**Background**

A research group measures crop trial plots many times a season. Walking or driving on the plots spoils the trial. The group needs a self-propelled boom vehicle that stays in the alleys and holds a sensor head over the crop. It builds the vehicle for its own experiments, two a year.

The maker is a general machinery shop with machining, sheet work, welding, printing and painting in house. Foundries, moulders, heat treaters and trade suppliers of drives, hydraulics and electronics are within reach.

**Goals**

- Hold the head up to 8.5 m from the vehicle's centre, on either side, without tipping on level ground.
- Hold the downward-looking sensors anywhere from 1.2 m to 4 m above ground.
- Carry some sensors that look at the crop obliquely, settable from 50° to 70° off vertical.
- Carry 50 kg of further instruments on the head, on a 24 V supply.
- Drive at 10 km/h, and climb a 15 % slope with the boom stowed.
- Turn within a radius of 3.5 m, measured at the vehicle's centre.
- Work an 8-hour day without refuelling or recharging.
- Let an operator ride and drive it, sheltered from the weather.
- Stop by itself when the leading running gear or the head touches something. Emergency stops must be within reach of the operator and of people on the ground.

**Constraints**

- The alleys have two bearing strips at 2.0 m centres, each 0.5 m wide. The running gear must stay on them when driving straight.
- Mean ground pressure under the running gear: below 60 kPa.
- Mass: below 9 t.
- On the road: at most 7.0 m long, 2.55 m wide without mirrors, and 4.0 m high.
- Rain, dust and mud throughout the season.

# The design

## What the brief asks of the structure

I design for 7,850 kg plus the 50 kg of instruments. That is 7.9 t × 9.81 / 4 = 19.4 kN on each corner.

The worst case for tipping is the boom straight out to the side. I estimate boom and tip at 890 kg, and column and head at 145 kg. With the instruments that is 1.09 t, centred about 3.5 m outside the near track line, so it tips with 3.8 t·m. The other 6.8 t hold with 6.8 t·m about the same line. The near side then carries about 6.4 t, or 31 kN a corner. With the boom out over one corner, that corner alone takes 3.7 t, or 36 kN.

A 15 % slope with 10 % rolling resistance takes 77.5 kN × 0.25 = 19 kN of pull.

## Choices that set the layout

| Question | Chosen | Alternative, at the brief's limits |
|---|---|---|
| Ground contact | Four rubber tracks, 450 mm wide | Wheels: 60 kPa needs 0.32 m² each, a contact 0.72 m long under a 450 mm tyre |
| Steering | Both axles | Front only: 2,000 / tan 22° + 640 = 5.6 m radius at the rear axle |
| Reach | Telescopic boom on a slewing turret | One-piece boom: over 8.5 m long on the road |
| Height | Folding riser of two 2 m arms | Single-stage mast: 2.8 m of travel on a 1.05 m deck is 3.85 m before any overlap or boom |
| Energy | 45 kW diesel | Battery: at an assumed 18 kW average, 144 kWh, about a tonne, recharged in the field |

## Standing on two narrow strips

Each belt lies on about 893 × 450 mm. Four give 1.61 m², so the mean pressure is 48 kPa with the boom stowed. Each track rocks ±10° about its wheel motor. The front axle floats ±4°, and two cylinders lock it.

One through-rod cylinder per axle steers both tracks. Its arms splay outward, so the inner track turns 22° and the outer 17°.

## A boom that stows short and reaches far

Five sections nest. The inner four each move 1,815 mm on the one around them, 7,260 mm in all. With the boom level, the head's axis reaches at least 9.8 m from the slew axis.

One cylinder on top moves the first section, and ropes over sheaves move the other three equally. At 140 bar it pushes 70 kN. The first sheaves split this into two runs of four ropes: 70 / 2 / 4 = 8.8 kN a rope, against a strength of 33 kN. Greased acetal pads on the four corners carry the sections and leave 15 mm between the flats for the ropes.

## Lifting without tilting

The riser folds as a Z. Levelling links keep the knuckle and the boom bracket upright, so the lift cylinders carry weight and not the boom's moment. Timing links tie the two arms together. The boom's pivot rises 3.39 m and wanders about 0.1 m fore and aft.

The arm, link and boom pivots take the moment instead: about 60 kN·m over 0.22 m is 270 kN. They get 80 mm pins in bronze bushes. A closed box between each arm's beams takes the slewing torque.

## What each axis needs and gets

Needs are estimates, still to be tested.

| Axis | Needs | Has |
|---|---|---|
| Travel | 19 kN | 4 × 1,700 N·m / 0.24 m = 28 kN |
| Steering, per axle | 23 kN to turn both tracks on the spot | 45 kN rated |
| Slew | 7 kN·m to reach 9°/s in 1 s at full reach | 14 kN·m rated; peak 93 N·m × 42 × 120/17 × 0.88 = 24 kN·m |
| Riser | 80 kN·m at the bottom | 100 kN·m rated, from two 63 mm cylinders |
| Boom pitch | 60 kN·m at full reach | 165 kN × 0.40 m = 66 kN·m level; × 0.37 m = 61 kN·m at the top |
| Telescope | 35 kN of friction | 56 kN pulling, 70 kN pushing |
| Head levelling | 0.45 kN·m | 1.1 kN·m |
| Head yaw | 65 N·m | 90 N·m |
| Head roll | 50 kg × 9.81 × 0.455 m = 0.22 kN·m | 0.6 kN·m, self-locking |

A lift rod at full stroke buckles at about 70 kN (π²EI/L² over 2,405 mm), above the 65 kN that its cylinder can push at 210 bar.

## Made twice a year

At this volume no piece repays a die or a mould. Nearly everything is cut from plate, sheet or stock and welded.

| Family | Material | Process | What it asks of the shape |
|---|---|---|---|
| Chassis, axles, track frames, turret, riser | S355 | Laser, saw, weld | Flat plates on turned bosses; short bosses bored in line after welding |
| Boom sections | S355, 4 and 5 mm | Two folded halves, seam welded | Open halves with four 45° bends |
| Slewing ring seats | S355 | Laser, weld, then face | 5 mm of stock over the seat |
| Cab, covers, column | S235 | Laser, bend, weld | Single-curved panels |
| Pivot pins | 42CrMo4, chromed | Turn | Plain bars, nearly all with end threads |
| Pivot bushes | Phosphor bronze | Turn | Flanged, pressed in |
| Head frame and hoods | 6061 tube, 5052 sheet | Saw, laser, bend, weld | Sleeves where bolts cross tubes |
| Slide pads | Acetal | Mill | Flat strips, shimmed to fit |
| Cable trolleys and caps | PA12 | Nylon powder printing | Nut pockets and lead grooves come without machining |

I buy engine, pumps, wheel motors, belts, cylinders, slewing ring, gearboxes, sensors and glass. In most of these a supplier's seals and bearings matter.

## Oil and signals across moving joints

A 12-way rotary union with a slip ring feeds the chassis. Hoses climb between the riser's plates and loop round its knuckle. The telescope takes 245 mm/s × 5,027 mm² = 74 l/min, so its hoses have a 16 mm bore and run at about 6 m/s.

Seven leads hang in loops from trolleys along the boom, three on each inner section. The head's cabinet holds the computer, an isolated 24 V converter and a board that triggers flashes and cameras together.

## Assembly and service

Chassis and tracks come first, then the slewing ring and the welded turret. Riser and boom are pinned together beside the machine, lowered in and pinned through the turret's walls. Engine, tanks, cab, covers, column and head follow.

Belts are tensioned by two screws at one idler. The boom's tail cover gives access to the rear sheaves and rope ends. The head's front and rear hoods come off by draw latches.

## Check against the brief

| Target | Verdict |
|---|---|
| 8.5 m reach, both sides | Met: 9.8 m |
| No tipping | To be tested: 3.8 against 6.8 t·m by estimate |
| Sensors 1.2 to 4 m up | Met: head frame at 1.07 to 4.45 m, boom level |
| Oblique 50° to 70° | Met: 45° to 75° |
| 50 kg more, 24 V | To be tested at full reach; the supply is 24 V |
| 10 km/h | To be tested: needs 104 l/min, or 1,960 rpm at the 53 cm³ pump, plus leakage |
| 15 % slope | To be tested: 28 kN against 19 kN |
| 3.5 m radius | Met: 1,000 / tan 22° + 640 = 3.1 m |
| 8-hour day | To be tested: about 45 l from a tank of some 110 l |
| Sheltered operator | Met: closed cab with seat and controls |
| Stops on touch; emergency stops | Missed in reverse, as the rear tracks have no bars, and on the cab's side, which has no outside button. Missed too at the head's top, its underside and part of its rear, which no trip wire guards. Elsewhere bars, trip wires and buttons are fitted; stopping distance to be tested. The rear tracks must get the same bars as the front, the cab's side an outside button, and the head pressure-sensitive edges along its open parts, as wires there would cross the cameras' view and catch the leads that loop over its roof. Under the frame the edges must stand lower than the lenses; a thin stake may still pass between them. How far the edges must give while the boom stops, and how they pass the leads and the oblique unit, has to be worked out |
| Bearing strips | Met in width: 450 mm belts at 2.0 m centres leave (500 − 450) / 2 = 25 mm on each side. Whether a driver can hold that line has to be tried in an alley; if not, the machine needs steering guidance |
| 60 kPa | Met stowed, 48 kPa; missed with the boom out sideways, about 78 kPa on the near side. With the boom out over one corner, that track bears (7.9 + 1.09 × 4.5 × 1.41) / 4 = 3.7 t, or about 90 kPa. A cure takes 36 / (60 × 0.45) = 1.3 m of belt on the ground, and such tracks would steer into the steps: does the buyer accept up to 90 kPa while measuring? |
| Under 9 t | Met: 7.85 t, 7.9 t with the instruments |
| Road size | Met: 6.25 × 2.49 × 3.40 m, within 7.0 × 2.55 × 4.0 m; 2.58 m wide over the mirror |
| Rain, dust, mud | To be tested |

Four weak spots stay open:

- Boom pitch has almost nothing in hand at the top of its travel with the boom fully out. The operator may have to draw the boom in first. As the need is only estimated, the pitch cylinder must get a larger bore or a longer lever.
- If the slew drive locks at full speed and reach, I estimate the riser beams just under yield at the corners of their box. The shock grows in proportion to the speed, so the controller must lower the slew's limit evenly from 18°/s with the boom in to 9°/s with it fully out. There the shock then takes less than half of the yield strength, and long reaches swing more slowly. The beams' stress has to be calculated before these limits are fixed.
- The oblique unit hangs 0.73 m below the head frame at 53°, and about 0.1 m lower still at 70°, so tall crops set a higher working height. The buyer must say how tall the crops grow, and whether the unit has to come off or fold up over them.
- The touch bars give only about 30 mm before their stops, and cover the front tracks but neither the gap between them nor the rear tracks. From 10 km/h even braking at 0.8 g takes 2.78² / (2 × 7.8) = 0.5 m, so a safety scanner at each end must stop the vehicle before it reaches anyone; crop in its view may cause needless stops. The front one must see under the stowed head, 1.07 − 0.73 = 0.34 m up with the oblique unit at 53° and about 0.2 m at 70°, and beyond it, as the head leads the bars by over 2 m. The scanners' height and field have to be worked out, and tried in an alley.

The model that follows doesn't have the rear bars, the cab side's outside button, the head's edges, the scanners, the stronger boom pitch or the slew limit that falls with reach. All of them hold up its release, and so do the buyer's answers on ground pressure and crop height.

design.py (build123d, millimetres) builds the pieces and their assembly, and ends with product, the parts list, where each made piece names the folder of its shop programs. Its other words: bodies: what moves as one, the first standing still; joins: how the copies of a body hold; joints: a tree, each at 0 in the pose drawn; stops: copies that meet at the end of a range; loops: pins that close a linkage; couples: gears, screws, belts and cables; springs: their two ends; cables: drawn only; order: each copy with the way it comes from, and how far; show: about six seconds of the product at work; yearly: how many are made in a year; spec: the ratings, loads, sizes and flows of such a product; drives: what moves each axis; tools: tool points with their payload. Part 1 of 7:

FILE: design.py
"""Phenomobile: a tracked field phenotyping carrier with a slewing turret, a folding riser, a telescopic boom and a sensor head."""

import math
from contextlib import contextmanager

from build123d import *


def about(half):
    return (-half, half)


def polar(radius, angle, centre=(0, 0)):
    return (centre[0] + radius * math.cos(math.radians(angle)), centre[1] + radius * math.sin(math.radians(angle)))


def circle_of(count, diameter, start=0):
    return [polar(diameter / 2, start + 360 * k / count) for k in range(count)]


def grid(us, vs):
    return [(u, v) for u in us for v in vs]


def row(start, pitch, count):
    return [start + pitch * k for k in range(count)]


# ---------------------------------------------------------------- sizes

SLEW, PITCH, EXTENSION, DOOR_OPEN, OBLIQUE = -15, 1.5, 1170, 70, 53

# Pivots of one size serve axles and cylinders
PIN, BUSH_SEAT, BUSH_LENGTH, BUSH_FLANGE, BOSS = 50, 60, 40, 4, 90
RUN, PRESS = 0.1, 0.09  # play of a running fit, interference of a bronze bush
PIN_BORE = 50.1  # bored, and in line where two lugs carry one pin
BOOM_PIN, BOOM_SEAT, BOOM_BOSS_SIZE, TOP_BOSS, LONG_BOSS_SIZE = 80, 92, 124, 106, 140
CAPS, CAP_THICK, KEEPER_STUD = {PIN: 72, BOOM_PIN: 100}, 8, 16
KEEPERS = {PIN: (56, 17.5, 8), BOOM_PIN: (80, 26, 12)}  # from a pin's axis to its keeper's stud and to its second screw, and that screw's thread
RIVET_NUT = {5: (7, 6.5, 12), 6: (9, 8, 14.5)}  # hole, and the depths between which its thread lies
SHOULDER = 20  # shoulder screws of the tie rods
EDGE_BREAK, EDGE_RUN_OUT, EDGE_HOLE = 0.3, 2, 150  # on the cut edges that a hand meets; round holes up to the last size are filled by screws and bosses
FINGER_HOLE = 20  # open holes wider than this have broken edges too
CLEAR = {3: 3.4, 4: 4.5, 5: 5.5, 6: 6.6, 8: 9, 10: 11, 12: 13.5, 16: 17.5, 20: 22}  # ISO 273 medium
THREAD_PITCH = {3: 0.5, 4: 0.7, 5: 0.8, 6: 1, 8: 1.25, 10: 1.5, 12: 1.75, 16: 2, 20: 2.5, 24: 3}

# Grease nipple M6, DIN 71412 A
GREASE_NIPPLE_D = 6  # thread, major diameter
GREASE_NIPPLE_DEEP = 5.5  # length of the thread
GREASE_NIPPLE_AF = 7  # hexagon, across flats
GREASE_NIPPLE_BODY = 3  # height of the hexagon
GREASE_NIPPLE_ANGLE = 0  # the head's lean from the thread's axis
GREASE_NIPPLE_Z = 3  # height at which the head's axis leaves the thread's
GREASE_NIPPLE_OUT = 0  # along the head's axis to its foot
GREASE_NIPPLE_HEAD = 6.5  # diameter of the head's bead, which the coupler grips

S235, S355, C45, SHAFT, STAINLESS = "mild steel S235", "structural steel S355", "steel C45", "alloy steel 42CrMo4", "stainless steel 304"
ALU, ALU_SHEET, PROFILE = "aluminium 6061-T6", "aluminium 5052-H32", "aluminium 6063-T6"
BRONZE, POM, PA12, FR4 = "phosphor bronze", "acetal (POM)", "PA12", "FR4"
RED, WHITE, GREY, BLACK, DARK = "#c8101e paint", "#f0f0ec paint", "#c4c8c8 paint", "#17191c paint", "#2b2f36 paint"

# Track unit: x outward from the belt's middle, y along it, z from the ground
GAUGE, WHEELBASE, HUB_Z = 2000, 2000, 600
BELT_WIDE, CARCASS, LUG_HIGH, LUG_PAIRS, BELT_POCKETS = 450, 30, 25, 22, 37
SPROCKET_ROOT, SPROCKET_TIP, SPROCKET_TEETH, SPROCKET_THICK = 240, 259, 18, 25
SPROCKET_DRUM, HUB_DISC, MUD_SLOT = (340, 10), 12, (205, 16)  # the toothed ring passes round the motor, on a drum; a slot's foot and width
IDLER, ROLLER, WHEEL_WIDE = 280, 160, 351
WHEEL_HUB, WHEEL_RIM, WHEEL_DISC, GUIDE_X = (96, 72), (125, 10), 10, (18, 45)  # a rim on each side of the belt's guide lugs
IDLERS = [(y, CARCASS + LUG_HIGH + IDLER / 2) for y in about(446.5)]  # with a new belt of 86 x 37 drawn taut
IDLER_TRAVEL, TENSION_BLOCK, TENSION_LUG, JACK_BOLT = (-25, 30), 28, 75, 100  # to slacken and to take up; block and lug from the axle
ROLLERS = [(y, CARCASS + LUG_HIGH + ROLLER / 2) for y in (-190, 0, 190)]
WHEEL_BEARING = (40, 80, 18)  # bore, outside, width of the outer ring
TRACK_IN, TRACK_PLATE, TRACK_TOP, BRIDGE_THICK = 180, 12, 290, 15
HANGER_X, HANGER_WEB_X, KNUCKLE_X, TRACK_GUSSET = (-125, -105), (-58, -46), (-180, -160), 12  # hanger, web and gussets are a box from the bridge to the hub
SPIGOT, SPIGOT_END, HUB_RING, HUB_WALL, HUB_SEAT, HUB_LONG = 295, -33, 341, 21, 300, 121
MOTOR_BODY, MOTOR_FLANGE, MOTOR_PORTS, MOTOR_FACE, WHEEL_FACE = 228, (300, 20), (150, -230), -25, 160  # a wheel motor of frame size 05, 390 long
MOTOR_BOLTS, SPROCKET_BOLTS, MOTOR_PILOT = (10, 265, 18), (10, 205, 18), 160  # count, circle, first angle
STOP_RADIUS, STOP_PIN, TRACK_ROCK = 235, 60, 10
BUMPER_TUBE, BUMPER_FOOT_Z = (44, 2.5), 130
BUMPER = [(215, -700, 320), (-275, -700, 320), (-275, -260, 320), (-275, -260, BUMPER_FOOT_Z)]
BUMPER_MIRRORED, BUMPER_BEND = [(x, -y, z) for x, y, z in BUMPER], 88
BUMPER_PIVOT, BUMPER_SWING, BUMPER_LEVER, BUMPER_BOSS = (-480, 148), 10, 12, (32, 23, 45)  # hinged under its centre of mass, so that jolts don't trip it
BUMPER_STUB, BUMPER_BUSH, BUMPER_PIN, BUMPER_STOP_AT = 40, 20, (20, 61, 34), (-395, 145)  # a pin: diameter, length, place of its cross hole
BUMPER_SPRING, SPRING_POSTS = dict(wire=2, outer=18, active_coils=30, free_length=90, fitted_length=114), [(-218, 142), (-218, 276)]
SWITCH_AT, SWITCH_GAP, SWITCH_BOLTS = (-145, 192), 3, grid(about(32), (0,))

# Axle: origin on the ground under its middle, the steering cylinder toward -y
KINGPIN_X, AXLE_BOX, AXLE_LUG, KINGPIN_BOSS, EAR = 640, 120, 20, 100, 25
EAR_GAP = AXLE_BOX / 2 + AXLE_LUG + BUSH_FLANGE + 0.35
STEER_ARM, STEER_Y, STEER_STROKE, TIE_X, TIE_EYE = (840, -260), -170, 75, 320, 30  # the arms splay outward: the inner track turns 22 degrees, the outer 17
CLEVIS_GAP, CLEVIS_CHEEK, CLEVIS_POST = TIE_EYE + 0.4, 15, 56  # the tie rods' pins are held above and below
HUB_GREASE, HUB_FLANGE, HUB_PLAY = 72, 334, 0.3  # a flanged bush in each end of a track hub, and grease between them
REAR_SADDLE = [(-EAR_GAP - 20, 500, 30), (104, 500, 30), (104, 640, 60), (180, 740, 30), (180, 870, 20), (-EAR_GAP - 20, 870)]  # round the rear axle and up the chassis side
SADDLE_BRACE, BRACE_THICK = [(0, 565), (205, 565, 10), (205, 635, 10), (15, 860), (0, 860)], 10  # from a saddle onto each web of the axle
TIE_Z = HUB_Z - EAR_GAP
STEER_Z = TIE_Z + TIE_EYE / 2
STEER_BOLTS, STEER_DOWELS, STEER_DOWEL = grid((-88, -40, 40, 88), (-92,)), grid(about(130), (-92,)), 20  # the dowels take the cylinder's thrust
GUARD_BOLTS, GUARD_TOP = grid(about(110), (-280,)), 700
KINGPIN_KEY = 36  # from a kingpin's axis to the screw in its head
FLOAT_Z, FLOAT_RANGE, FLOAT_TOP, FLOAT_FOOT = 720, 4, (260, 850), (480, 600)
FLOAT_BOSS, FLOAT_BAR, FLOAT_COLLAR, FLOAT_FILLET = 66, 75, 100, 3  # each boss passes through two walls
FLOAT_RAM = dict(bore=63, rod=35, shut=295, pin=PIN, eye=86, wide=40)

# Chassis
CHASSIS_X, CHASSIS_PLATE, CHASSIS_BOTTOM, CHASSIS_TOP, CHASSIS_LID = 330, 20, 420, 905, 25
CHASSIS_END = WHEELBASE / 2 + EAR_GAP
STEP_X, STEP_TOP, STEP_Y, STEP_PLATE, TREAD_WIDE, TREAD_Y = 1200, 830, (-430, 260), 8, 110, (-140, 160)
TREAD_TOP, MIDDLE_TREAD = 320, (-70, 280)  # the middle tread lies so far from the lowest, behind an opening in the stringer
ACCUMULATOR_Z = 800
ACCUMULATOR_BOLTS, BRAKE_BOLTS = grid(about(110), (ACCUMULATOR_Z - 92, ACCUMULATOR_Z + 92)), grid(about(33), (0,))

# Slewing ring and rotary union
SEAT, SEAT_PLATE, RING_HIGH, RING_BORE, RING_SCREW_SEAT = 10, 15, 80, 720, 58  # the seats are faced after welding, and their lips centre the ring
LID_Z = CHASSIS_TOP + CHASSIS_LID
RING_Z, DECK_Z = LID_Z + SEAT, LID_Z + RING_HIGH + 2 * SEAT
MODULE, RING_TEETH, PINION_TEETH, RACE = 8, 120, 17, 840
RING_OUTER_BOLTS, RING_INNER_BOLTS, UNION_BOLTS = (16, 890, 11.25), (16, 775, 11.25), (4, 150, 45)
LOWER_SEAT, UPPER_SEAT = (940, RACE, 780), (834, RING_BORE - 0.1, 660)  # diameters: outside, lip, bore
UNION_STAY, UNION_HOLE, UNION_LOW = (-130, 0), 200, -300  # the union lifts out through the deck, which takes its housing round
RING_ACCESS = polar(RING_OUTER_BOLTS[1] / 2, -78)  # slewing brings each of the outer ring's screws under this hole

# Turret: the boom points to -y; plans run anticlockwise
DECK_THICK, SKIRT_TOP, RIM, RIM_BEND = 20, 1170, 30, 75
FLOOR = DECK_Z + DECK_THICK
DECK = [(-1000, -1170), (750, -1170), (1150, -850), (1150, 840), (1000, 1170), (-1000, 1170), (-1150, 840), (-1150, -840)]
RIGHT_SKIRT = [(-340, 1156), (-991, 1156), (-1136, 837), (-1136, -837), (-991, -1156), (-340, -1156)]
LEFT_SKIRT = [(1136, 335), (1136, 837), (991, 1156), (-339, 1156)]
FRONT_SKIRT = [(100, -1156), (745, -1156), (1105, -868)]
COVER_X, COVER_Y, COVER_CORNER, COVER_Z, COVER_THICK = 1112, 1132, (976, 830), (1218, 2180), 2
FRONT_COVER = [(-COVER_X, -6), (-COVER_X, -COVER_CORNER[1]), (-COVER_CORNER[0], -COVER_Y), (-530, -COVER_Y)]
REAR_COVER = [(x, -y) for x, y in reversed(FRONT_COVER)]
LEFT_COVER = [(COVER_X, 385), (COVER_X, COVER_CORNER[1]), (COVER_CORNER[0], COVER_Y), (290, COVER_Y)]
COVER_SCREWS_Z, COVER_LATCHES_Z, LOUVRE_PITCH = (1330, 1700, 2070), (1550, 1920), 36
RIM_CURL, RIM_SHORT = [(0, 0, 0), (110, 0, 0), (165, 0, 95)], 205  # a rim ends short of its cover's edge, in a bend toward the middle
WALL_X, WALL_THICK, WALL_TOP, JAMB = (-400, 160), 6, 2182, (180, 8)
WALL_END, LEFT_POST_Y = COVER_Y - COVER_THICK - JAMB[1], 380
HOOD_SCREWS = {"right": grid((WALL_X[0] - 40,), row(-1000, 500, 5)), "left": grid((WALL_X[1] + 40,), (660, 860, 1060))}
FRONT_BOX, FRONT_BOX_TOP, FRONT_LID = [(152, -856), (152, -1125), (735, -1125), (1070, -857)], 1335, 6

# What the covers hide
TORSION_Y, TORSION_HIGH, GIRDER_THICK, GIRDER_TOP = (1020, 1120), 200, 15, FLOOR + 260  # they lead the riser's moment to the slewing ring
PINION_ANGLE, SLEW_BOLTS = 57, (6, 194, 0)
SLEW_RATIO, GEARBOX_TOP, SUN_SHAFT, SUN_PILOT, SUN_Z, BRAKE_HUB, BRAKE_Z = 42, 330, 44, 20, (120, 318), 100, (240, 260)  # two planetary stages under a wet disc brake
OIL_MOTOR, OIL_MOTOR_FLANGE, OIL_MOTOR_PILOT, OIL_MOTOR_BOLTS = (90, 140), (116, 14), (100, 8), (4, 125, 45)  # flange ISO 3019-2, 100 B4
OIL_MOTOR_SHAFT, OIL_MOTOR_KEY, OIL_MOTOR_ROTOR = (25, 55), (8, 3, 32), (56, 105, 120)  # key DIN 6885: width, how far it stands out, length
SLEW_VALVE, SLEW_PORTS_Z, BRAKE_PORTS_Z, BRAKE_HOSE = (28, -80), 100, (100, -35), (130, -28)  # heights from the motor's face; the brake's hose falls from valve to gearbox at this radius and angle
PINION = polar(MODULE * (RING_TEETH + PINION_TEETH) / 2, PINION_ANGLE)
ENGINE_X, CRANK_Z = -760, 1330
COMPRESSOR = (ENGINE_X - 185, 1440)
FAN, FAN_AT, FAN_Y, CORE_Y, CORE_HALF, CORE_HIGH = 400, (ENGINE_X, 1560), (-490, -450), (-635, -525), 290, 900
SHROUD_HALF, SHROUD_Z, SHROUD_FLANGE, FAN_GAP, BAFFLE = 256, (1165, 1855), 30, 10, 2  # the gap at the fan's tips lets the engine move on its mounts
TOP_HOSE, BOTTOM_HOSE, CONDENSER_HOSE = (ENGINE_X - 30, 1920), (ENGINE_X - 125, 1290), (COMPRESSOR[0] - 25, COMPRESSOR[1])
SHROUD_BOLTS = grid(row(ENGINE_X - 200, 200, 3), (SHROUD_Z[0] - 18, SHROUD_Z[1] + 18))
BAFFLE_BOLTS, BAFFLE_LEADS = [*grid((-1000, -600), (1930,)), *grid((ENGINE_X + 272,), (1250, 1620))], [(-436, 1347), (-436, 1547), (-450, FLOOR + 50)]
SIDE_BAFFLE_BOLTS, POST_BAFFLE_Z, BAFFLE_HOLE = grid((-560,), (1200, 1850)), (1250, 2000), 7.5  # wide holes for M6, as the cooler's pattern scatters
ENGINE_BOLTS, COOLER_BOLTS = grid((ENGINE_X - 270, ENGINE_X + 270), (-300, 200)), grid((ENGINE_X - 250, ENGINE_X + 250), (-660, -500))
PUMP_BOLTS, GEAR_PUMP_BOLTS = (grid((ENGINE_X - half, ENGINE_X + half), (CRANK_Z,)) for half in (73, 53))  # SAE J744 B and A
BATTERY_BOLTS, VALVE_BOLTS = grid((-925, -615), (-1020, -840)), grid((-230, -10), (-780, -520))
CONTROLLER_BOLTS, RELAY_BOLTS = grid((-1050, -780), (1400, 1560)), grid((-1030, -890), (1660,))
TANK, TANKS_AT, FILLER_AT, TANK_PORTS = (500, 300, 800), {"oil tank": (735, 560), "fuel tank": (690, 925)}, (180, 0), grid((-190,), about(60))
TANK_GROMMET, TANK_DRAIN, TANK_HATCH, FILTER_AT = 34, (0, 25), 170, (-175, 0)
FILLER_NECK = (310, 60)  # neck, and the cap that stands out of the hood
OUTLETS, OUTLET_Z, OUTLET_LONG = {"Suction stub": (42, 100), "Charge stub": (29, 55)}, 65, 45  # diameter and place: the oil runs to both pumps at 1.1 m/s
TANK_BOLTS, FILLER_BOLTS, HATCH_BOLTS, FILTER_BOLTS = grid(about(TANK[0] / 2 + 22), about(138)), circle_of(3, 72), circle_of(6, 196, 30), grid((0,), about(62))
BALLAST_THICK, LEFT_BALLAST_BOLTS, RIGHT_BALLAST_BOLTS = 40, [(1042, 500), (1042, 760)], [(-980, 560), (-700, 460), (-600, 1020)]
ARCH_Y, ARCH_HIGH = (280, 700), 75  # hoses pass under the walls here

# Cab
CAB_X, CAB_Y, CAB_TOP, PILLAR, CAB_SKIN = (370, 1150), (-850, 330), 2900, 60, 6
CAB_FLOOR, CAB_SIDE = FLOOR + 6, CAB_X[1] - 6
CAB_BOLTS, SEAT_BOLTS, DISPLAY_BOLTS = grid((480, 1040), (-720, -300, 220)), grid((610, 910), (-170, 130)), grid((560, 660), (-700,))
WINDSCREEN_Z, WINDOW_BAR_Z = (1360, 2720), 2000
DOOR_Y, DOOR_Z, DOOR_THICK, HINGE_AXIS, HINGES_Z = (-765, -110), (1130, 2770), 8, (1166, -80), (1300, 2000, 2620)
STAY_Z, STAY_ENDS, STAY_EYE, STAY_SHUT, STAY_STROKE = 2756, ((1115, -200), (1122, -510)), 20, 300, 200  # on the cab, and on the shut door
LOCK_Z, STRIKER_X, LATCH_DEEP = 1960, CAB_SIDE - 26, 43
QUARTER_WINDOW, INNER_WINDOW, REAR_WINDOW = ((0, 205), (2010, 2750)), ((-740, 200), (1950, 2750)), ((500, 1020), (2230, 2560))
SURROUND = [(CAB_X[1] + RIM / 2, y, z) for y, z in ((-812, 1070), (-812, 2835), (285, 2835), (285, 1070))]
CAB_TAIL_Y, CAB_TAIL_Z, ROOF_TOP = 430, 2620, 3075
LAMPS_X, LAMP_Z, WIPER_X = (470, 1010), 2820, 700
MAST_LEAD, MAST_SOCKET_X, BEACON_LEAD = (460, 2795), 500, (1060, 2820)  # where leads leave the cab
MIRROR_BOLTS, BEACON_BOLTS, MAST_BOLTS, COOLING_BOLTS = grid((1076,), (2750, 2774)), grid((380,), (2790, 2850)), grid((480,), (2740, 2850)), grid((500, 1020), (2680, 2820))
EXTINGUISHER_BOLTS, STOP_AT, STOP_BOLTS = grid((470, 690), (-1085, -895)), (260, -1040), grid(about(48), (0,))
SIDE_STOP, REAR_STOP, CAB_STOP, CAB_DRAIN = (720, 1110), (600, 1110), (-430, 1880), (1060, 296)  # stop buttons on the skirts and at the driver's hand

# Riser, as (y, z) on the turret; x runs from the boom's middle plane
BOOM_X, ARM, LOWER_ANGLE, UPPER_ANGLE, LIFT = -120, 2000, 5, 3, 62
FOOT = (900, 1180)
LOWER_OFFSET, UPPER_OFFSET, KNUCKLE_RISE = (160, 200), (380, -200), (222, 526)  # from each arm to its links, and from the lower arm to the upper
ELBOW_LOW = polar(ARM, 180 - LOWER_ANGLE, FOOT)
ELBOW_HIGH = (ELBOW_LOW[0] + KNUCKLE_RISE[0], ELBOW_LOW[1] + KNUCKLE_RISE[1])
TOP = polar(ARM, UPPER_ANGLE, ELBOW_HIGH)
LOWER_PINS, UPPER_PINS = (0, 520, 1700, ARM), (-250, 0, 300, ARM)  # along the arms: with the timing link's and the cylinder's pins
BEAM_DEEP, BEAM_X, BEAM_WALL = 160, (200, 250), 6
LOWER_WEB, UPPER_WEB = 10, 15  # the plates that close the beams' inner sides
ARM_PINS = {0: "Boom pin", ARM: "Boom pin", LOWER_PINS[1]: "Timing pin", UPPER_PINS[0]: "Timing pin", LOWER_PINS[2]: "Arm pin", UPPER_PINS[2]: "Arm pin"}
TIE, LOWER_TIE_Y, UPPER_TIE_Y = (600, 120, 5), 1000, 790  # a closed box between each arm's beams takes the slew torque
CHEEK_X, LINK_X, RAM_X, TIMING_X = (60, 75), (80, 105), 160, (174.5, 199.5)
LINK_EYE, TIMING_EYE, TIMING_SEAT = 100, 70, 55  # turned eyes, welded into the links
LIFT_RAM = dict(bore=63, rod=45, shut=1345, pin=PIN, eye=86, wide=78)  # ISO 3320; right out, the rod buckles at 73 kN: 3.6 times its load, and over the 65 kN of the relief valve
PITCH_RAM = dict(bore=100, rod=56, shut=735, pin=PIN, eye=90, wide=119)
PITCH_FOOT, PITCH_LUG, PITCH_RANGE = (-80, -430), -720, (-4, 10)
FOOT_BOSS_X, FOOT_SCREW_X = 40, 50  # the pitch cylinder's foot turns on a pin that is locked in two bosses

# Boom: outer section first. A section's origin is the middle of its mouth, with y toward its tail
SECTION_HIGH, SECTION_WIDE = (430, 390, 352, 314, 276), (300, 260, 222, 184, 146)
SECTION_WALL, SECTION_CORNER = (5, 4, 4, 4, 4), (31.6, 31, 31, 31, 31)
SECTION_LONG, SECTION_SHOWS = (3530, 3300, 3150, 3000, 2850), (0, 200, 200, 200, 140)  # the second: what stands out when closed
STROKE, BOOM_AXIS, BOOM_MOUTH, GAP = 1815, 290, -2650, 15
PAD, PAD_SHIM, MOUTH_PAD_Y = (32, 160, 20.6), 2, 92  # greased pads on the four corners, shimmed to 0.3 of play
PAD_SCREWS, PAD_SEAT, PAD_SLEEVE, PAD_BACKER = grid((0,), about(40)), (15, 6), 12.2, 8  # the seat: diameter, and the height of its floor
WINDOW, WINDOW_PITCH = (130, 38, 34), 300  # length, height, slant
COLLAR, SHEAVE, SHEAVE_RADIUS, SHEAVE_REACH, SHEAVE_CHEEK = 20, 118, 54, 68, 15
ROPE, ROPE_PITCH, ROPE_GROOVE, ROPES = 6, 22, 6.5, (0, 4, 2, 2)  # compacted ropes of 33 kN, side by side over each section's sheaves
SHEAVE_WIDE, SHEAVE_PIN, SHEAVE_BUSH, ROPE_STOP, ROPE_STUD = 2 * ROPE_PITCH, 30, (34, 40), (12, 28), (10, 75, 60)  # the stud: thread, its length, shank
TAKE_UP, STUD_SLEEVE, LAST_STUDS_X = 50, (20, 13, 45, 5), 24  # 0.7 % of a loop; the sleeve: outside, bore, its depth, floor; the last studs stand clear of the ropes before them
ROPE_GUARD, KEEPER_DROP, ROPE_KEEPER = (SHEAVE_REACH + SHEAVE / 2 + 5.5, 0), 48, 5  # screws before each sheave's rim keep a slack rope in its groove
OVERTRAVEL, CATCH_Y, CATCH_THICK, CATCH_BOLTS, STROKE_STOP = (10, 30), (40, 110), 12, grid((55, 95), about(22)), (60, 32)  # beyond the cylinder's ends, in and out
COLLAR_ANCHOR, TAIL_ANCHOR = (76.5, 120, 130, 134), (0, 132, 132, 132, 81.5)  # from a section's edge
COLLAR_SLOTS = (None, (106, 8), (120, 8), (124, 11))  # reach under the section and beside the ropes, which slant most when the boom is closed
TAIL_BAR, TAIL_BAR_WIDE, FORK_THICK, FORK_BOLTS = 25, (0, 180, 170, 110, 80), 20, grid(about(24), (11,))
TAIL_FRAME, TAIL_DRAIN, TAIL_SCREWS = 8, (60, -198), [*grid(about(133), (-140, 0, 140)), *grid((0,), about(198))]
MOUTH_WINDOW = [(55, 135, 15), (100, 5, 20), (160, 135, 15)]
SADDLE_THICK, SADDLE_DEEP, PITCH_LUG_HALF, HORN_BASE = 20, 60, 150, (40, 145)  # saddles lead the cylinders' forces into the webs
BOOM_GREASE, COLLAR_GUSSET_X = 50, 62
RAIL_LONG, RAIL_DROP, RAIL_SCREWS, TROLLEY_LONG = 1400, 48, row(60, 320, 5), 40
TROLLEYS = (None, (300, 450, 730), (200, 340, 550), (70, 165, 425), (45, 120, 380))
TELESCOPE_Z, TELESCOPE_Y, HORN_Y = 100, (150, 2560), 100

# Tip: origin on the levelling pivot, y toward the boom
TIP_PIVOT, TIP_FLANGE, TIP_X = (-340, -260), 12, (88, 96)
TIP_BACK = -TIP_PIVOT[0] - TIP_FLANGE
TIP_SIDE = [(TIP_BACK, 125), (TIP_BACK, 350), (140, 350), (100, 382, 15), (-100, 372, 12), (-132, 38, 30), (-65, -55, 20), (45, -55, 20), (107, 28, 30), (128, 142, 10), (200, 146, 10)]
TRUNNION, TRUNNION_BOLTS, TIP_COVER_BOLTS = 25, (4, 62, 45), grid((175, 290), (336,))
COLUMN_X, COLUMN_Y, COLUMN_Z, COLUMN_STEP, COLUMN_WALL = 84, (-95, 85, 118), (-68, 712), (432, 456), 3
LEVEL_RAM, LEVEL_STROKE, LEVEL_FOOT, LEVEL_LUG = dict(bore=32, rod=16, shut=260, pin=12, eye=30, wide=20), 100, (298, 115), (118, 340)
LEVEL_RANGE = (PITCH_RANGE[0] - 2, PITCH_RANGE[1] + 2)
COLUMN_RIB, RIBS_Z = (50, 8), [LEVEL_LUG[1] + z for z in about(16)]  # behind the actuator's lugs, from side to side
YAW_PLATE, YAW_OUTER_BOLTS, YAW_INNER_BOLTS, YAW_MOTOR_BOLTS = 16, (10, 148, 0), (10, 97, 0), grid(about(44), about(44))  # the circles of bearing RU124X
COLUMN_LEAD, HEAD_GROMMET = (24, (0, 60)), 40  # holes for leads
COLUMN_TOP = COLUMN_Z[1] + 6
COLUMN_FOOT, COLUMN_BOLTS, HANGER_THICK, LUG_THICK = 15, grid(about(67), (-76, 71)), 20, 25
YAW_RINGS, YAW_WIDE, YAW_COUNTERBORE = (80, 124, 165), 22, (9.5, 5.4)  # bearing RU124X: flush rings, counterbored from opposite faces
YAW_RELIEF, YAW_SHOULDERS = 1, (114, 134)  # hub and spacer each bear on their own ring only
YAW_BEARING_Z, ROLL_Z, ROLL_Y, ROLL_CASE_BOLTS, ROLL_BOLTS = COLUMN_Z[0] - YAW_RELIEF - YAW_WIDE, -190, (14, -56), (4, 112, 45), (6, 64, 0)

# Head: origin under the yaw axis at the underside of its frame; the oblique arm toward +y
HEAD_DROP, HEAD_X, HEAD_Y, RAIL, HEAD_BEAM, HEAD_BEAM_END = 950, (-700, 480), (-560, 290), 40, (50, 80), 1200
POST_X, POSTS_Y, HEAD_TOP, HEAD_ROOF = -420, (-165, 150), 592, 664
HEAD_PLAN = [(-438, -578), (482, -178), (482, 180), (-438, 180)]
SLEEVES, CROSSBAR, KEY_HOLE = {12: 20.2, 16: 24.2}, 60, 12  # seats, by bolt, of the sleeves that keep a tube from crushing
HANGER_Y = ROLL_Y[1] - 6
HANGER_BOLTS, EYE_AT, ROOF_GLAND = grid(about(82), (HANGER_Y,)), (430, HANGER_Y), (200, 70)
HOOD_APEX, HOOD_END, HOOD_CORNER, POST_GUSSET = 130, 620, -100, (-310, 135, 30)
SENSOR_RAILS, FLASHES_Y, LIDAR_Y, CAMERA_Y, SENSOR_PITCH = (-150, 150), (-370, 110), -200, -50, 80
CABINET_X, CABINET_Z = (-700, -442), (RAIL + 3, 640)
CABINET_RETURN, CABINET_SILL, GASKET, CABINET_LOCK, CABINET_HINGES_Z = 34, 35, 2, (HEAD_Y[1] - 18, 380), (130, 570)
CABINET_FACE = CABINET_X[0] - GASKET - 3
CABINET_BOLTS, TERMINAL_BOLTS = grid((-640, -500), (HEAD_Y[0] + 20, HEAD_Y[1] - 20)), grid((-590, -525), (292, 352))
LOUVRES, LOUVRE_BOLTS = (("Filter fan", (125, 174)), ("Filter louvre", (125, 484)), ("Filter louvre", (-395, 484))), grid(about(64), about(64))
BOARD, BOARD_AT, OUTPUTS_X = (120, 80), (40, 470), row(45.5, -13, 8)
BOARD_HOLES = grid(about(BOARD[0] / 2 - 5), about(BOARD[1] / 2 - 5))
CABINET_UNITS = {"Acquisition computer": (-330, 420), "Head converter": (-380, 170), "Network switch": (-130, 170), "RTK receiver": (70, 170), "Radio modem": (-110, 555)}
ENTRY_Z, CONDUIT_AT = (304, 336), (215, 320)  # where leads leave the cabinet
SWITCH_Y, UMBILICAL_Y, IMU_LEAD_Y, COAX_Y = row(-140, 14, 7), -160, -135, (60, 112)
FRONT_LATCHES, SIDE_LATCHES, LATCH_Z, KEEPER = (-185, 270), (-256, 318), (20, 60), 72
PEG, PEG_X, RIGHT_PEGS_Z, LEFT_PEG_Z = (10, 40), 455, (160, 500), 540  # the rear hood slides onto three pegs
STRIP, STRIP_Z, STRIP_SCREWS = (332, 26, 2), HEAD_TOP + 24, grid(about(125), (0,))
HOOD_STRIP, EARTH_BOLTS = (POSTS_Y[0] + 40, 415), grid((-600, -520), (595,))

# Oblique unit: origin on its pivot, y down the arm
OBLIQUE_PIVOT, OBLIQUE_X, OBLIQUE_ARM, OBLIQUE_SPAN, OBLIQUE_RANGE = (915, 40), 397, (50, 90), (-870, 860), (45, 75)
SECTOR_RADIUS, CAGE_Y, CAGE_X, CAGE_TUBE, OBLIQUE_HOOD_HIGH = 190, (315, 805), (-5, 230), 30, 275
CAGE_SENSORS_Y, CONDUIT, CAGE_STALKS_X, ARM_STALK_Y = (450, 670), (60, 120), 0, 835

# Trip wires: each runs from a pull switch through the eyes of its stalks, and is clamped to the last
STALK, STALK_THICK, STALK_HEEL, STALK_TURNS, WIRE_EYE_Z = 110, 10, 40, (20, 45, 75), 13  # the heel's holes set a stalk at these angles to its tube
PULL_BOLTS, PULL_CASE, PULL_EYE = grid(about(58), (0,)), (90, 40, 42), 88
HEAD_SWITCH_X, ARM_SWITCH_AT, STOP_LEAD_Y = -250, (300, 22), -40  # the head's switch lies behind its rear rail

# Leads and hoses
TELESCOPE_HOSE = 25  # compact DN16, SAE 100R19, 280 bar, bend radius 100: the telescope's 74 l/min run in it at 6.2 m/s
FESTOON = ("#2f7a4a rubber", "#2f7a4a rubber", "#e0602a rubber", "#3a3d42 rubber", "#2f7a4a rubber", "#e0602a rubber", "#3a3d42 rubber")
FESTOON_LEAD, FESTOON_LOOP, FESTOON_SAG, SADDLE, SADDLE_Y = 6, 430, 290, 30, 430
LEADS_X, SADDLE_LONG, CAP_SCREWS, CAP_HIGH, CAP_SQUEEZE = row(40, 7, len(FESTOON)), 100, grid((29, 93), (0,)), 28, 0.5  # a cap clamps the leads on each saddle
BOOM_BOX_Y, JUNCTION, JUNCTION_BOLTS, GLAND_PITCH = 620, (60, 170, 45), grid((0,), about(97)), 22
TIP_BOX, TIP_JUNCTION, TIP_BOX_BOLTS = (58, 215), (50, 110, 96), grid((0,), about(67))


# ---------------------------------------------------------------- features

X, Y, Z = Vector(1, 0, 0), Vector(0, 1, 0), Vector(0, 0, 1)
CUT = Mode.SUBTRACT
SIDES = (1, -1)


def outline(corners):
    """A face through corners (u, v), or (u, v, radius) where they are rounded."""
    spots, runs = [Vector(c[0], c[1]) for c in corners], []
    for k, corner in enumerate(corners):
        here = spots[k]
        back, on = (spots[k - 1] - here).normalized(), (spots[(k + 1) % len(spots)] - here).normalized()
        radius, half = corner[2] if len(corner) > 2 else 0, math.radians(back.get_angle(on)) / 2
        reach = radius / math.tan(half)
        runs.append((here + back * reach, here + (back + on).normalized() * (radius / math.sin(half) - radius), here + on * reach) if radius else (here,))
    return closed(runs)


def tangents(discs):
    """For a band laid anticlockwise round discs (u, v, radius): the direction of the outward normal where it leaves each."""
    pairs = zip(discs, [*discs[1:], discs[0]])
    return [math.degrees(math.atan2(b[1] - a[1], b[0] - a[0]) - math.acos((a[2] - b[2]) / math.dist(a[:2], b[:2]))) for a, b in pairs]


def lobes(*discs):
    """A face stretched anticlockwise round discs (u, v, radius)."""
    leaves = tangents(discs)
    sweeps = [(leaves[k - 1], (leaves[k] - leaves[k - 1]) % 360) for k in range(len(discs))]
    return closed([[Vector(polar(d[2], start + sweep * f, d)) for f in (0, 0.5, 1)] for d, (start, sweep) in zip(discs, sweeps)])


def closed(runs):
    edges = [Edge.make_three_point_arc(*run) for run in runs if len(run) == 3]
    edges += [Edge.make_line(a[-1], b[0]) for a, b in zip(runs, [*runs[1:], runs[0]]) if (a[-1] - b[0]).length > 1e-6]
    return Face(Wire(edges))


def oblong(u, v, radius=0):
    return outline([(u[0], v[0], radius), (u[1], v[0], radius), (u[1], v[1], radius), (u[0], v[1], radius)])


def slab(faces, axis, span, mode=Mode.ADD):
    """Extrudes sketches over span along X (they lie in y, z), Y (x, z) or Z (x, y)."""
    plane = Plane.YZ if axis == X else Plane.XZ if axis == Y else Plane.XY
    faces = faces if isinstance(faces, list) else [faces]
    extrude([Pos(axis * span[0]) * (plane * face) for face in faces], amount=abs(span[1] - span[0]), dir=axis * math.copysign(1, span[1] - span[0]), mode=mode)


def disc(d, at=(0, 0)):
    return Face(Wire.make_circle(d / 2, Plane((at[0], at[1], 0))))


def rounds(d, spots, axis, span, mode=Mode.ADD):
    slab([disc(d, spot) for spot in spots], axis, span, mode)


def holes(d, spots, axis, span):
    rounds(d, spots, axis, span, CUT)


def block(x, y, z, radius=0, mode=Mode.ADD):
    slab(oblong(x, y, radius), Z, z, mode)


def turned(profile, mode=Mode.ADD):
    """Revolves (radius, z) corners about Z."""
    revolve(Plane.XZ * outline(profile), Axis.Z, mode=mode)


def sleeve(outside, bore, length, edge=1):
    """A turned ring or pin standing on z = 0, with all edges chamfered."""
    r, b = outside / 2, bore / 2
    inner = [(b + edge, length), (b, length - edge), (b, edge), (b + edge, 0)] if bore else [(0, length), (0, 0)]
    turned([(r - edge, 0), (r, edge), (r, length - edge), (r - edge, length), *inner])


def hollow(w, h, wall, axis, span, at=(0, 0)):
    """A length of rectangular hollow section."""
    u, v = at
    slab(oblong((u - w / 2, u + w / 2), (v - h / 2, v + h / 2), 2 * wall), axis, span)
    slab(oblong((u - w / 2 + wall, u + w / 2 - wall), (v - h / 2 + wall, v + h / 2 - wall), wall), axis, span, CUT)


def bent(points, radius, d, wall=0, mode=Mode.ADD):
    """Rod or tube through points, with bends of that centre-line radius."""
    with BuildLine(mode=Mode.PRIVATE) as way:
        FilletPolyline(*points, radius=radius)
    start = Plane(points[0], z_dir=Vector(points[1]) - Vector(points[0]))
    section = Face(Wire.make_circle(d / 2, start), [Wire.make_circle(d / 2 - wall, start)] if wall else [])
    sweep(section, path=way.wire(), mode=mode)


def folded(t, *panels, radius=None):
    """Folded sheet that lies inside flat, convex panels. Each panel is bent from the first earlier one with which it shares an edge; other shared edges are seams."""
    radius, panels = radius or t, [[Vector(p) for p in panel] for panel in panels]
    sides = lambda panel: list(zip(panel, [*panel[1:], panel[0]]))
    normal = lambda panel: sum((a.cross(b) for a, b in sides(panel)), Vector()).normalized()
    middle = sum((p for panel in panels for p in panel), Vector()) / sum(map(len, panels))
    if normal(panels[0]).dot(panels[0][0] - middle) < 0:
        panels[0].reverse()
    trims, bends = [[] for _ in panels], []
    for j in range(1, len(panels)):
        shared = [(i, a, b) for i in range(j) for a, b in sides(panels[i]) if a in panels[j] and b in panels[j]]
        if shared[0][1:] in sides(panels[j]):
            panels[j].reverse()
        for k, (i, a, b) in enumerate(shared):
            turn = normal(panels[i]).get_signed_angle(normal(panels[j]), b - a)
            back = math.tan(math.radians(abs(turn)) / 2) * (t if k else radius + t * (turn > 0)) + 0.15 * bool(k)
            for n, way in ((i, b - a), (j, a - b)):
                inward = normal(panels[n]).cross(way).normalized()
                trims[n].append((a + inward * back, inward))
            if not k:
                bends.append((i, j, (b - a).normalized(), turn, trims[i][-1], trims[j][-1]))
    flats = []
    for panel, lines in zip(panels, trims):
        for on, inward in lines:
            kept = []
            for a, b in sides(panel):
                da, db = (a - on).dot(inward), (b - on).dot(inward)
                kept += [a] * (da > -1e-6) + ([a + (b - a) * (da / (da - db))] if da * db < -1e-9 else [])
            panel = kept
        flats.append(panel)
    solids = [Solid.extrude(Face(Wire.make_polygon(flat)), normal(flat) * -t) for flat in flats]
    for i, j, along, turn, *lines in bends:
        ends = [sorted(p.dot(along) for p in flats[n] if abs((p - on).dot(inward)) < 1e-4) for n, (on, inward) in zip((i, j), lines)]
        on, out = lines[0][0], normal(flats[i])
        a, b = (on + along * (s - on.dot(along)) for s in (max(e[0] for e in ends), min(e[-1] for e in ends)))
        hinge = Axis(a - out * (radius + t), along) if turn > 0 else Axis(a + out * radius, -along)
        solids.append(Solid.revolve(Face(Wire.make_polygon([a, b, b - out * t, a - out * t])), abs(turn), hinge))
    add(solids)


def strip(points, axis, span):
    """The panels of a section through points, drawn along an axis as for slab."""
    spot = lambda p, s: (s, *p) if axis == X else (p[0], s, p[1]) if axis == Y else (*p, s)
    return [[spot(a, span[0]), spot(b, span[0]), spot(b, span[1]), spot(a, span[1])] for a, b in zip(points, points[1:])]


def tray(floor, rim):
    """The panels of a floor and of walls that rise from its edges to the rim."""
    return [floor, *([floor[k - 1], floor[k], rim[k], rim[k - 1]] for k in range(len(floor)))]


def alongside(points, distance):
    """A line that runs at that distance to the right of a line through points."""
    points = [Vector(p) for p in points]
    rights = [(b - a).normalized().cross(Z) for a, b in zip(points, points[1:])]
    return [tuple(p + (a + b) * (distance / (1 + a.dot(b))))[:2] for p, a, b in zip(points, [rights[0], *rights], [*rights, rights[-1]])]


def level(points, z):
    return [(x, y, z) for x, y in points]


# ---------------------------------------------------------------- standard parts

def hexagon(flats):
    return outline(circle_of(6, flats / math.cos(math.radians(30))))


def make_cap_screw(d, length):
    head, key = {3: (5.5, 2.5), 4: (7, 3), 5: (8.5, 4), 6: (10, 5), 8: (13, 6), 10: (16, 8), 12: (18, 10), 16: (24, 14), 20: (30, 17)}[d]
    with BuildPart() as screw:
        turned([(0, -length), (d / 2, -length), (d / 2, 0), (head / 2, 0), (head / 2, d), (0, d)])
        slab(hexagon(key), Z, (0.45 * d, d), CUT)
    return screw.part


def make_hexagon_bolt(d, length):
    flats, high = {6: (10, 4), 8: (13, 5.3), 10: (16, 6.4), 12: (18, 7.5), 16: (24, 10), 20: (30, 12.5)}[d]
    with BuildPart() as bolt:
        slab(hexagon(flats), Z, (0, high))
        rounds(d, [(0, 0)], Z, (-length, 0))
    return bolt.part


def make_button_screw(d, length):
    head, high, key = {4: (7.6, 2.2, 2.5), 5: (9.5, 2.75, 3), 6: (10.5, 3.3, 4), 8: (14, 4.4, 5)}[d]
    with BuildPart() as screw:
        turned([(0, -length), (d / 2, -length), (d / 2, 0), (head / 2, 0), (head / 2, 0.2 * high), (0.4 * head, 0.65 * high), (0.25 * head, high), (0, high)])
        slab(hexagon(key), Z, (0.4 * high, high), CUT)
    return screw.part


def make_nut(d):
    flats, high = {4: (7, 3.2), 5: (8, 4.7), 6: (10, 5.2), 8: (13, 6.8), 10: (16, 8.4), 12: (18, 10.8), 16: (24, 14.8)}[d]
    with BuildPart() as nut:
        slab(hexagon(flats), Z, (0, high))
        holes(d, [(0, 0)], Z, (0, high))
    return nut.part


def make_lock_nut(d):
    nut = make_nut(d)
    size = nut.bounding_box().size
    with BuildPart() as lock_nut:
        add(nut)
        turned([(d / 2, size.Z), (0.47 * size.Y, size.Z), (0.4 * size.Y, size.Z + 0.3 * d), (d / 2, size.Z + 0.3 * d)])  # collar with the nylon ring
    return lock_nut.part


def make_washer(d):
    return plate(disc(2 * d), Z, (0, 2.5), (d + 1, [(0, 0)]))


def rivet_nut(d):
    """Its small head and the collar that folds behind the wall aren't drawn"""
    hole, neck, length = RIVET_NUT[d]
    with BuildPart() as nut:
        turned([(d / 2 + 0.3, 0), (d / 2 + 0.3, -neck), (d / 2, -neck), (d / 2, -length), (hole / 2, -length), (hole / 2, 0)])
    return nut.part


def make_rivet_nut_m5():
    return rivet_nut(5)


def make_rivet_nut_m6():
    return rivet_nut(6)


def make_grease_nipple():
    lean = math.radians(GREASE_NIPPLE_ANGLE)
    along = (math.sin(lean), 0, math.cos(lean))
    with BuildPart() as nipple:
        Cylinder(GREASE_NIPPLE_D / 2, GREASE_NIPPLE_DEEP, align=(Align.CENTER, Align.CENTER, Align.MAX))
        chamfer(nipple.edges().group_by(Axis.Z)[0], 0.6)
        with BuildSketch():
            RegularPolygon(GREASE_NIPPLE_AF / 2, 6, major_radius=False, rotation=30)  # a flat faces +x
        extrude(amount=GREASE_NIPPLE_BODY)
        with BuildSketch(Plane(origin=(0, 0, GREASE_NIPPLE_Z), x_dir=(along[2], 0, -along[0]), z_dir=(0, -1, 0))):  # half the head
            f = GREASE_NIPPLE_OUT
            Polygon((0, 0), (3, 0), (3, f), (2.45, f + 1.4), (2.45, f + 2.8), (GREASE_NIPPLE_HEAD / 2, f + 3.8), (GREASE_NIPPLE_HEAD / 2, f + 4.9), (1.6, f + 7.5), (0, f + 7.5), align=None)
        revolve(axis=Axis((0, 0, GREASE_NIPPLE_Z), along))
        with Locations(Plane(origin=(0, 0, GREASE_NIPPLE_Z), x_dir=(along[2], 0, -along[0]), z_dir=along).offset(GREASE_NIPPLE_OUT + 7.5)):
            Cylinder(1, 1, mode=Mode.SUBTRACT)
            with Locations((0, 0, -0.9)):
                Sphere(0.9)  # the ball that closes it
        with Locations((0, 0, -GREASE_NIPPLE_DEEP)):
            Cylinder(1.25, GREASE_NIPPLE_DEEP + GREASE_NIPPLE_Z, align=(Align.CENTER, Align.CENTER, Align.MIN), mode=Mode.SUBTRACT)
    return nipple.part


def shoulder_screw(shoulder, length, thread, reach):
    with BuildPart() as screw:
        turned([(0, -length - reach), (thread / 2, -length - reach), (thread / 2, -length), (shoulder / 2 - 0.02, -length), (shoulder / 2 - 0.02, 0),
                (0.75 * shoulder, 0), (0.75 * shoulder, 0.7 * shoulder), (0, 0.7 * shoulder)])
        slab(hexagon(shoulder / 2), Z, (0.25 * shoulder, 0.7 * shoulder), CUT)
    return screw.part


def flanged_bush(bore, seat, length, flange, thick=BUSH_FLANGE, play=0.16, press=PRESS):
    """Stands on the back of its flange, and points into its seat along +z. Its bore closes by nearly the interference."""
    r, b = (seat + press) / 2, (bore + play) / 2
    with BuildPart() as bush:
        turned([(b + 1, -thick), (flange / 2, -thick), (flange / 2, 0), (r, 0), (r, length - 1), (r - 0.6, length), (b + 1, length), (b, length - 1), (b, 1 - thick)])
    return bush.part


def ring(outside, bore, length, edge=1):
    with BuildPart() as piece:
        sleeve(outside, bore, length, edge)
    return piece.part


def greased(boss, z, d=6):
    """A boss with a hole through its wall along y, as for a grease nipple."""
    with BuildPart() as piece:
        add(boss)
        holes(d, [(0, z)], Y, (0, boss.bounding_box().max.Y))
    return piece.part


def grommet(hole, bore, wall):
    """The panel's outer face lies on z = 0."""
    r, lip, barb = hole / 2, hole / 2 + 3, hole / 2 + min(3, 0.2 * (hole - bore))
    with BuildPart() as piece:
        turned([(bore / 2, 2.5, 0.5), (lip, 2.5, 1), (lip, 0), (r, 0), (r, -wall), (barb, -wall), (r - 0.5, -wall - 2.5), (bore / 2, -wall - 2.5, 0.5)])
    return piece.part


def plate(face, axis, span, *cuts):
    """A flat piece, with cuts: faces, or (diameter, places) for round holes."""
    with BuildPart() as piece:
        slab(face, axis, span)
        for cut in cuts:
            holes(*cut, axis, span) if isinstance(cut, tuple) else slab(cut, axis, span, CUT)
    return piece.part


def cut_edges(sheet, hole):
    """The edges round both sides of a flat or folded sheet, less those of its holes for screws and bosses, each with the normals of its two faces."""
    beside = {}
    for face in sheet.faces():
        for edge in face.edges():
            beside.setdefault(edge, []).append(face)
    *large, largest = sheet.faces().sort_by(SortBy.AREA)[-4:]
    backs = [face for face in large if face.normal_at().dot(largest.normal_at()) < -0.999]
    sides, edges = [largest, min(backs, key=lambda face: (face.center() - largest.center()).length)], {}
    for face in sides:
        for edge in face.edges().filter_by(lambda edge: not edge.is_closed or edge.length > math.pi * hole):
            normals = [other.normal_at(edge @ 0.5) for other in beside[edge]]
            if Vector.dot(*normals) < 0.999:
                edges[edge] = normals
            else:  # on through a bend
                sides += [other for other in beside[edge] if other not in sides]
    return edges


def deburred(make_sheet, seamed=False, hole=EDGE_HOLE):
    """The last feature of a sheet that a hand meets: its cut edges are broken. edge=0 leaves it as cut."""
    def make_piece(edge=EDGE_BREAK):
        sheet = make_sheet()
        if not edge:
            return sheet
        with BuildPart() as piece:
            add(sheet)
            edges = cut_edges(piece.part, hole)
            if all_round := [line for line in edges if line.is_closed or not seamed]:
                chamfer(all_round, edge)
            if seamed:
                add([edge_wedge(line, *normals, edge) for line, normals in edges.items() if line.geom_type == GeomType.LINE and line.length > 6 * EDGE_RUN_OUT], mode=CUT)
        return piece.part
    return make_piece


def deburred_tray(make_sheet):
    """On a sheet whose flanges meet in seams, the break runs out short of the corners."""
    return deburred(make_sheet, seamed=True, hole=FINGER_HOLE)


def deburred_open(make_sheet):
    """On a sheet with open holes that take a finger, these are broken too."""
    return deburred(make_sheet, hole=FINGER_HOLE)


def deburred_ends(axis):
    """The same for the sawn ends of a length of stock along that axis."""
    def finished(make_length):
        def make_piece(edge=EDGE_BREAK):
            length = make_length()
            if not edge:
                return length
            with BuildPart() as piece:
                add(length)
                first, *_, last = piece.edges().group_by(axis)
                chamfer(first + last, edge)
            return piece.part
        return make_piece
    return finished


def edge_wedge(line, one, other, size):
    """What a break takes off a straight edge between faces with these normals."""
    along = line % 0
    corner = line @ 0 + along * EDGE_RUN_OUT + (one + other) * (size / 6)
    section = Face(Wire.make_polygon([corner, *(corner - normal * (4 * size / 3) for normal in (one, other))]))
    return Solid.extrude(section, along * (line.length - 2 * EDGE_RUN_OUT))


def tube(w, h, wall, axis, span, *drillings):
    """Rectangular tube, with drillings: (diameter, places, axis, span)."""
    with BuildPart() as piece:
        hollow(w, h, wall, axis, span)
        for drilling in drillings:
            holes(*drilling)
    return piece.part


def pipe(points, radius, d, wall):
    with BuildPart() as piece:
        bent(points, radius, d, wall)
    return piece.part


def make_pivot_bush():
    return flanged_bush(PIN, BUSH_SEAT, BUSH_LENGTH, 78)


def cylinder_barrel(bore, rod, outside, shut, pin, eye, wide):
    """The barrel of a welded oil cylinder: its pin lies along y at the origin, and it points to +x; shut is the closed length from pin to pin."""
    start, end = eye / 2 - 4, shut - eye / 2 - 14
    with BuildPart() as barrel:
        rounds(outside, [(0, 0)], X, (start + 12, end))
        rounds(min(0.6 * eye, wide - 2), [(0, 0)], X, (start - 8, start + 12))
        rounds(eye, [(0, 0)], Y, about(wide / 2))
        block((start + 20, start + 70), about(20), (0, outside / 2 + 22), 4)  # holding valve
        rounds(24, [(end - 45, 0)], Z, (0, outside / 2 + 12))
        holes(pin + RUN, [(0, 0)], Y, about(wide / 2))
        holes(bore, [(0, 0)], X, (start + 30, end - 40))
        holes(rod + RUN, [(0, 0)], X, (end - 40, end))
    return barrel.part

def cylinder_rod(bore, rod, shut, pin, eye, wide):
    """Its rod and piston, with the origin in the rod's pin."""
    tail = eye / 2 + 28 - shut
    with BuildPart() as piece:
        rounds(rod, [(0, 0)], X, (tail, -pin / 2 - 2))
        rounds(bore - RUN, [(0, 0)], X, (tail, tail + 36))
        rounds(eye, [(0, 0)], Y, about(wide / 2))
        holes(pin + RUN, [(0, 0)], Y, about(wide / 2))
    return piece.part


# ---------------------------------------------------------------- track unit

BELT_DISCS = [(0, HUB_Z, SPROCKET_ROOT), *((y, z, IDLER / 2) for y, z in IDLERS)]


def belt_runs():
    """The belt's inner face from the top of the sprocket round: (length, disc, first normal, curved)."""
    leaves, runs = tangents(BELT_DISCS), []
    for k, here in enumerate(BELT_DISCS):
        start, ahead = leaves[k - 1] if k else 90, BELT_DISCS[(k + 1) % 3]
        runs.append((math.radians((leaves[k] - start) % 360) * here[2], here, start, True))
        runs.append((math.dist(polar(here[2], leaves[k], here), polar(ahead[2], leaves[k], ahead)), here, leaves[k], False))
    return [*runs, (runs[0][0], BELT_DISCS[0], leaves[-1], True)]


def on_belt(share, x, along=0):
    """A plane across the belt at that share of its length: its x runs along the belt, its y outward."""
    runs = belt_runs()
    whole = sum(run[0] for run in runs)
    s = (share * whole + along) % whole
    for length, wheel, angle, curved in runs:
        if s <= length + 1e-6:
            angle += math.degrees(s / wheel[2]) * curved
            y, z = polar(0 if curved else s, angle + 90, polar(wheel[2], angle, wheel))
            return Plane((x, y, z), x_dir=(0, *polar(1, angle - 90)), z_dir=X)
        s -= length


def make_track_belt():
    top = CARCASS + LUG_HIGH
    lug = outline([(-24, CARCASS - 6), (24, CARCASS - 6), (15, top - 0.5), (-15, top - 0.5)])
    guide = outline([(-18, 5), (-10, -28), (10, -28), (18, 5)])
    sweep_back = ((-12, 0), (60, 55), (140, 100), (BELT_WIDE / 2 - 1, 130))  # x, and how far the lug trails there
    with BuildPart() as belt:
        slab(lobes(*((y, z, r + CARCASS) for y, z, r in BELT_DISCS)), X, about(BELT_WIDE / 2))
        slab(lobes(*BELT_DISCS), X, about(BELT_WIDE / 2), CUT)
        add([Solid.make_loft([on_belt((k + (side > 0) / 2) / LUG_PAIRS, side * x, trail) * lug.outer_wire() for x, trail in sweep_back], ruled=True)
             for k in range(LUG_PAIRS) for side in SIDES])
        extrude([on_belt((k + 0.5) / BELT_POCKETS, x) * guide for k in range(BELT_POCKETS) for x in (-GUIDE_X[1], GUIDE_X[0])], amount=GUIDE_X[1] - GUIDE_X[0], dir=X)
        extrude([on_belt(k / BELT_POCKETS, -16) * oblong(about(27), (-8, 22)) for k in range(BELT_POCKETS)], amount=32, dir=X, mode=CUT)
    return belt.part


@deburred
def make_sprocket():
    tooth = outline([(SPROCKET_ROOT - 6, -20), (SPROCKET_TIP, -10, 5), (SPROCKET_TIP, 10, 5), (SPROCKET_ROOT - 6, 20)])
    slot, pitch = lobes(*((r, 0, MUD_SLOT[1] / 2) for r in (MUD_SLOT[0], SPROCKET_TIP))), 360 / SPROCKET_TEETH
    with BuildPart() as sprocket:
        rounds(2 * SPROCKET_ROOT, [(0, 0)], X, about(SPROCKET_THICK / 2))
        slab([Rot(0, 0, angle) * tooth for angle in row(90, pitch, SPROCKET_TEETH)], X, about(SPROCKET_THICK / 2))
        slab([Rot(0, 0, angle) * slot for angle in row(90 + pitch / 2, pitch, SPROCKET_TEETH)], X, about(SPROCKET_THICK), CUT)
        holes(SPROCKET_DRUM[0] - 2 * SPROCKET_DRUM[1], [(0, 0)], X, about(SPROCKET_THICK))
    return sprocket.part


@deburred_ends(Axis.Z)
def make_sprocket_drum():
    outside, wall = SPROCKET_DRUM
    return plate(disc(outside), Z, (0, WHEEL_FACE - SPROCKET_THICK / 2), (outside - 2 * wall, [(0, 0)]))


@deburred
def make_hub_disc():
    return plate(disc(sum(SPROCKET_DRUM)), X, (0, HUB_DISC), (MOTOR_PILOT + 0.4, [(0, 0)]), (CLEAR[16], circle_of(*SPROCKET_BOLTS)))


WHEEL_FLANGE = (WHEEL_FACE - 25, WHEEL_FACE)


def make_wheel_motor_case():
    back, flange, nose = KNUCKLE_X[1] + 2, (MOTOR_FACE, MOTOR_FACE + MOTOR_FLANGE[1]), WHEEL_FLANGE[0] - 1
    with BuildPart() as case:
        rounds(MOTOR_BODY - RUN, [(0, 0)], X, (back, nose - 40))  # cam ring behind the flange, brake and bearings before it
        rounds(MOTOR_PORTS[0], [(0, 0)], X, (MOTOR_PORTS[1], back))  # port block and speed pickup
        rounds(MOTOR_FLANGE[0], [(0, 0)], X, flange)
        rounds(180, [(0, 0)], X, (nose - 40, nose))
        holes(80 + RUN, [(0, 0)], X, (-140, nose))
        holes(CLEAR[16], circle_of(*MOTOR_BOLTS), X, flange)
    return case.part


def make_wheel_motor_shaft():
    with BuildPart() as shaft:
        rounds(80, [(0, 0)], X, (-139.8, WHEEL_FLANGE[0]))
        rounds(245, [(0, 0)], X, WHEEL_FLANGE)
        rounds(MOTOR_PILOT, [(0, 0)], X, (WHEEL_FACE, WHEEL_FACE + 25))
        chamfer(shaft.edges().sort_by(Axis.X)[-1], 6)
        holes(16, circle_of(*SPROCKET_BOLTS), X, WHEEL_FLANGE)
    return shaft.part


def make_thrust_ring():
    """Clamped under the motor's flange, it keeps the track frame on the spigot."""
    return plate(disc(HUB_RING - 10), X, (SPIGOT_END, MOTOR_FACE), (MOTOR_BODY + 0.4, [(0, 0)]), (CLEAR[16], circle_of(*MOTOR_BOLTS)))


def make_wheel_hub():
    r, seat_r, deep = WHEEL_HUB[0] / 2, (WHEEL_BEARING[1] - 0.03) / 2, WHEEL_BEARING[2]  # N7 seat: the outer ring turns
    half = [(WHEEL_HUB[1] / 2, deep), (seat_r, deep), (seat_r, 1), (seat_r + 1, 0), (r - 1, 0), (r, 1)]
    with BuildPart() as hub:
        turned([*half, *((radius, WHEEL_WIDE - z) for radius, z in reversed(half))])
    return hub.part


def wheel_rim(outside):
    return plate(disc(outside), Z, (0, WHEEL_RIM[0]), (outside - 2 * WHEEL_RIM[1], [(0, 0)]))


def wheel_disc(outside):
    return plate(disc(outside - 2 * WHEEL_RIM[1] - 0.4), Z, about(WHEEL_DISC / 2), (WHEEL_HUB[0] + 0.4, [(0, 0)]))


@deburred_ends(Axis.Z)
def make_idler_rim():
    return wheel_rim(IDLER)


def make_idler_disc():
    return wheel_disc(IDLER)


@deburred_ends(Axis.Z)
def make_roller_rim():
    return wheel_rim(ROLLER)


def make_roller_disc():
    return wheel_disc(ROLLER)


def make_wheel_axle():
    r, shoulder = WHEEL_BEARING[0] / 2, TRACK_IN - WHEEL_WIDE / 2 + WHEEL_BEARING[2]
    half = [(0, 0), (r - 1, 0), (r, 1), (r, shoulder), (r + 4, shoulder)]
    with BuildPart() as axle:
        turned([*half, *((radius, 2 * TRACK_IN - z) for radius, z in reversed(half))])
        holes(16, [(0, 0)], Z, (0, 38))
        holes(16, [(0, 0)], Z, (2 * TRACK_IN - 38, 2 * TRACK_IN))
    return axle.part


def make_wheel_bearing_inner_ring():
    return ring(54, WHEEL_BEARING[0], TRACK_IN - WHEEL_WIDE / 2 + WHEEL_BEARING[2], 0.5)


def make_wheel_bearing_outer_ring():
    return ring(WHEEL_BEARING[1], 54.1, WHEEL_BEARING[2], 0.5)


@deburred_open
def make_track_plate():
    (end, z), low = IDLERS[1], ROLLERS[0][1] - 40
    half = [(255, low, 60), (330, low + 35, 60), (end + 90, low + 35, 55), (end + 90, z + 65, 55), (300, z + 65, 40), (260, TRACK_TOP, 15)]
    slots = [lobes((y - 28, 235, 15), (y + 28, 235, 15)) for y in (-190, -65, 65, 190)] + [lobes(*((end + y, z, 9) for y in IDLER_TRAVEL))]
    return plate(outline([*half, *((-y, z, r) for y, z, r in reversed(half))]), X, (0, TRACK_PLATE), slots, (CLEAR[16], [IDLERS[0], *ROLLERS]), (36, [(-95, 160), (95, 160), (-350, z)]),
                 (6, [(side * y, v) for side in SIDES for y, v in shifted(SWITCH_BOLTS, SWITCH_AT)]))


@deburred
def make_track_bridge():
    return plate(oblong(about(TRACK_IN + TRACK_PLATE + 12), about(240), 15), Z, (TRACK_TOP, TRACK_TOP + BRIDGE_THICK), oblong((-30, 30), about(110), 25))


@deburred
def make_track_hanger():
    foot, swing = TRACK_TOP + BRIDGE_THICK, polar(STOP_RADIUS, TRACK_ROCK - 90, (0, HUB_Z))
    slot = lobes(*((side * (swing[0] - 3.8), swing[1], STOP_PIN / 2 + 3.8) for side in (-1, 1)))
    return plate(lobes((0, HUB_Z, HUB_RING / 2 + 30), (-205, foot + 15, 15), (205, foot + 15, 15)), X, HANGER_X, (HUB_RING + 0.4, [(0, HUB_Z)]), slot)
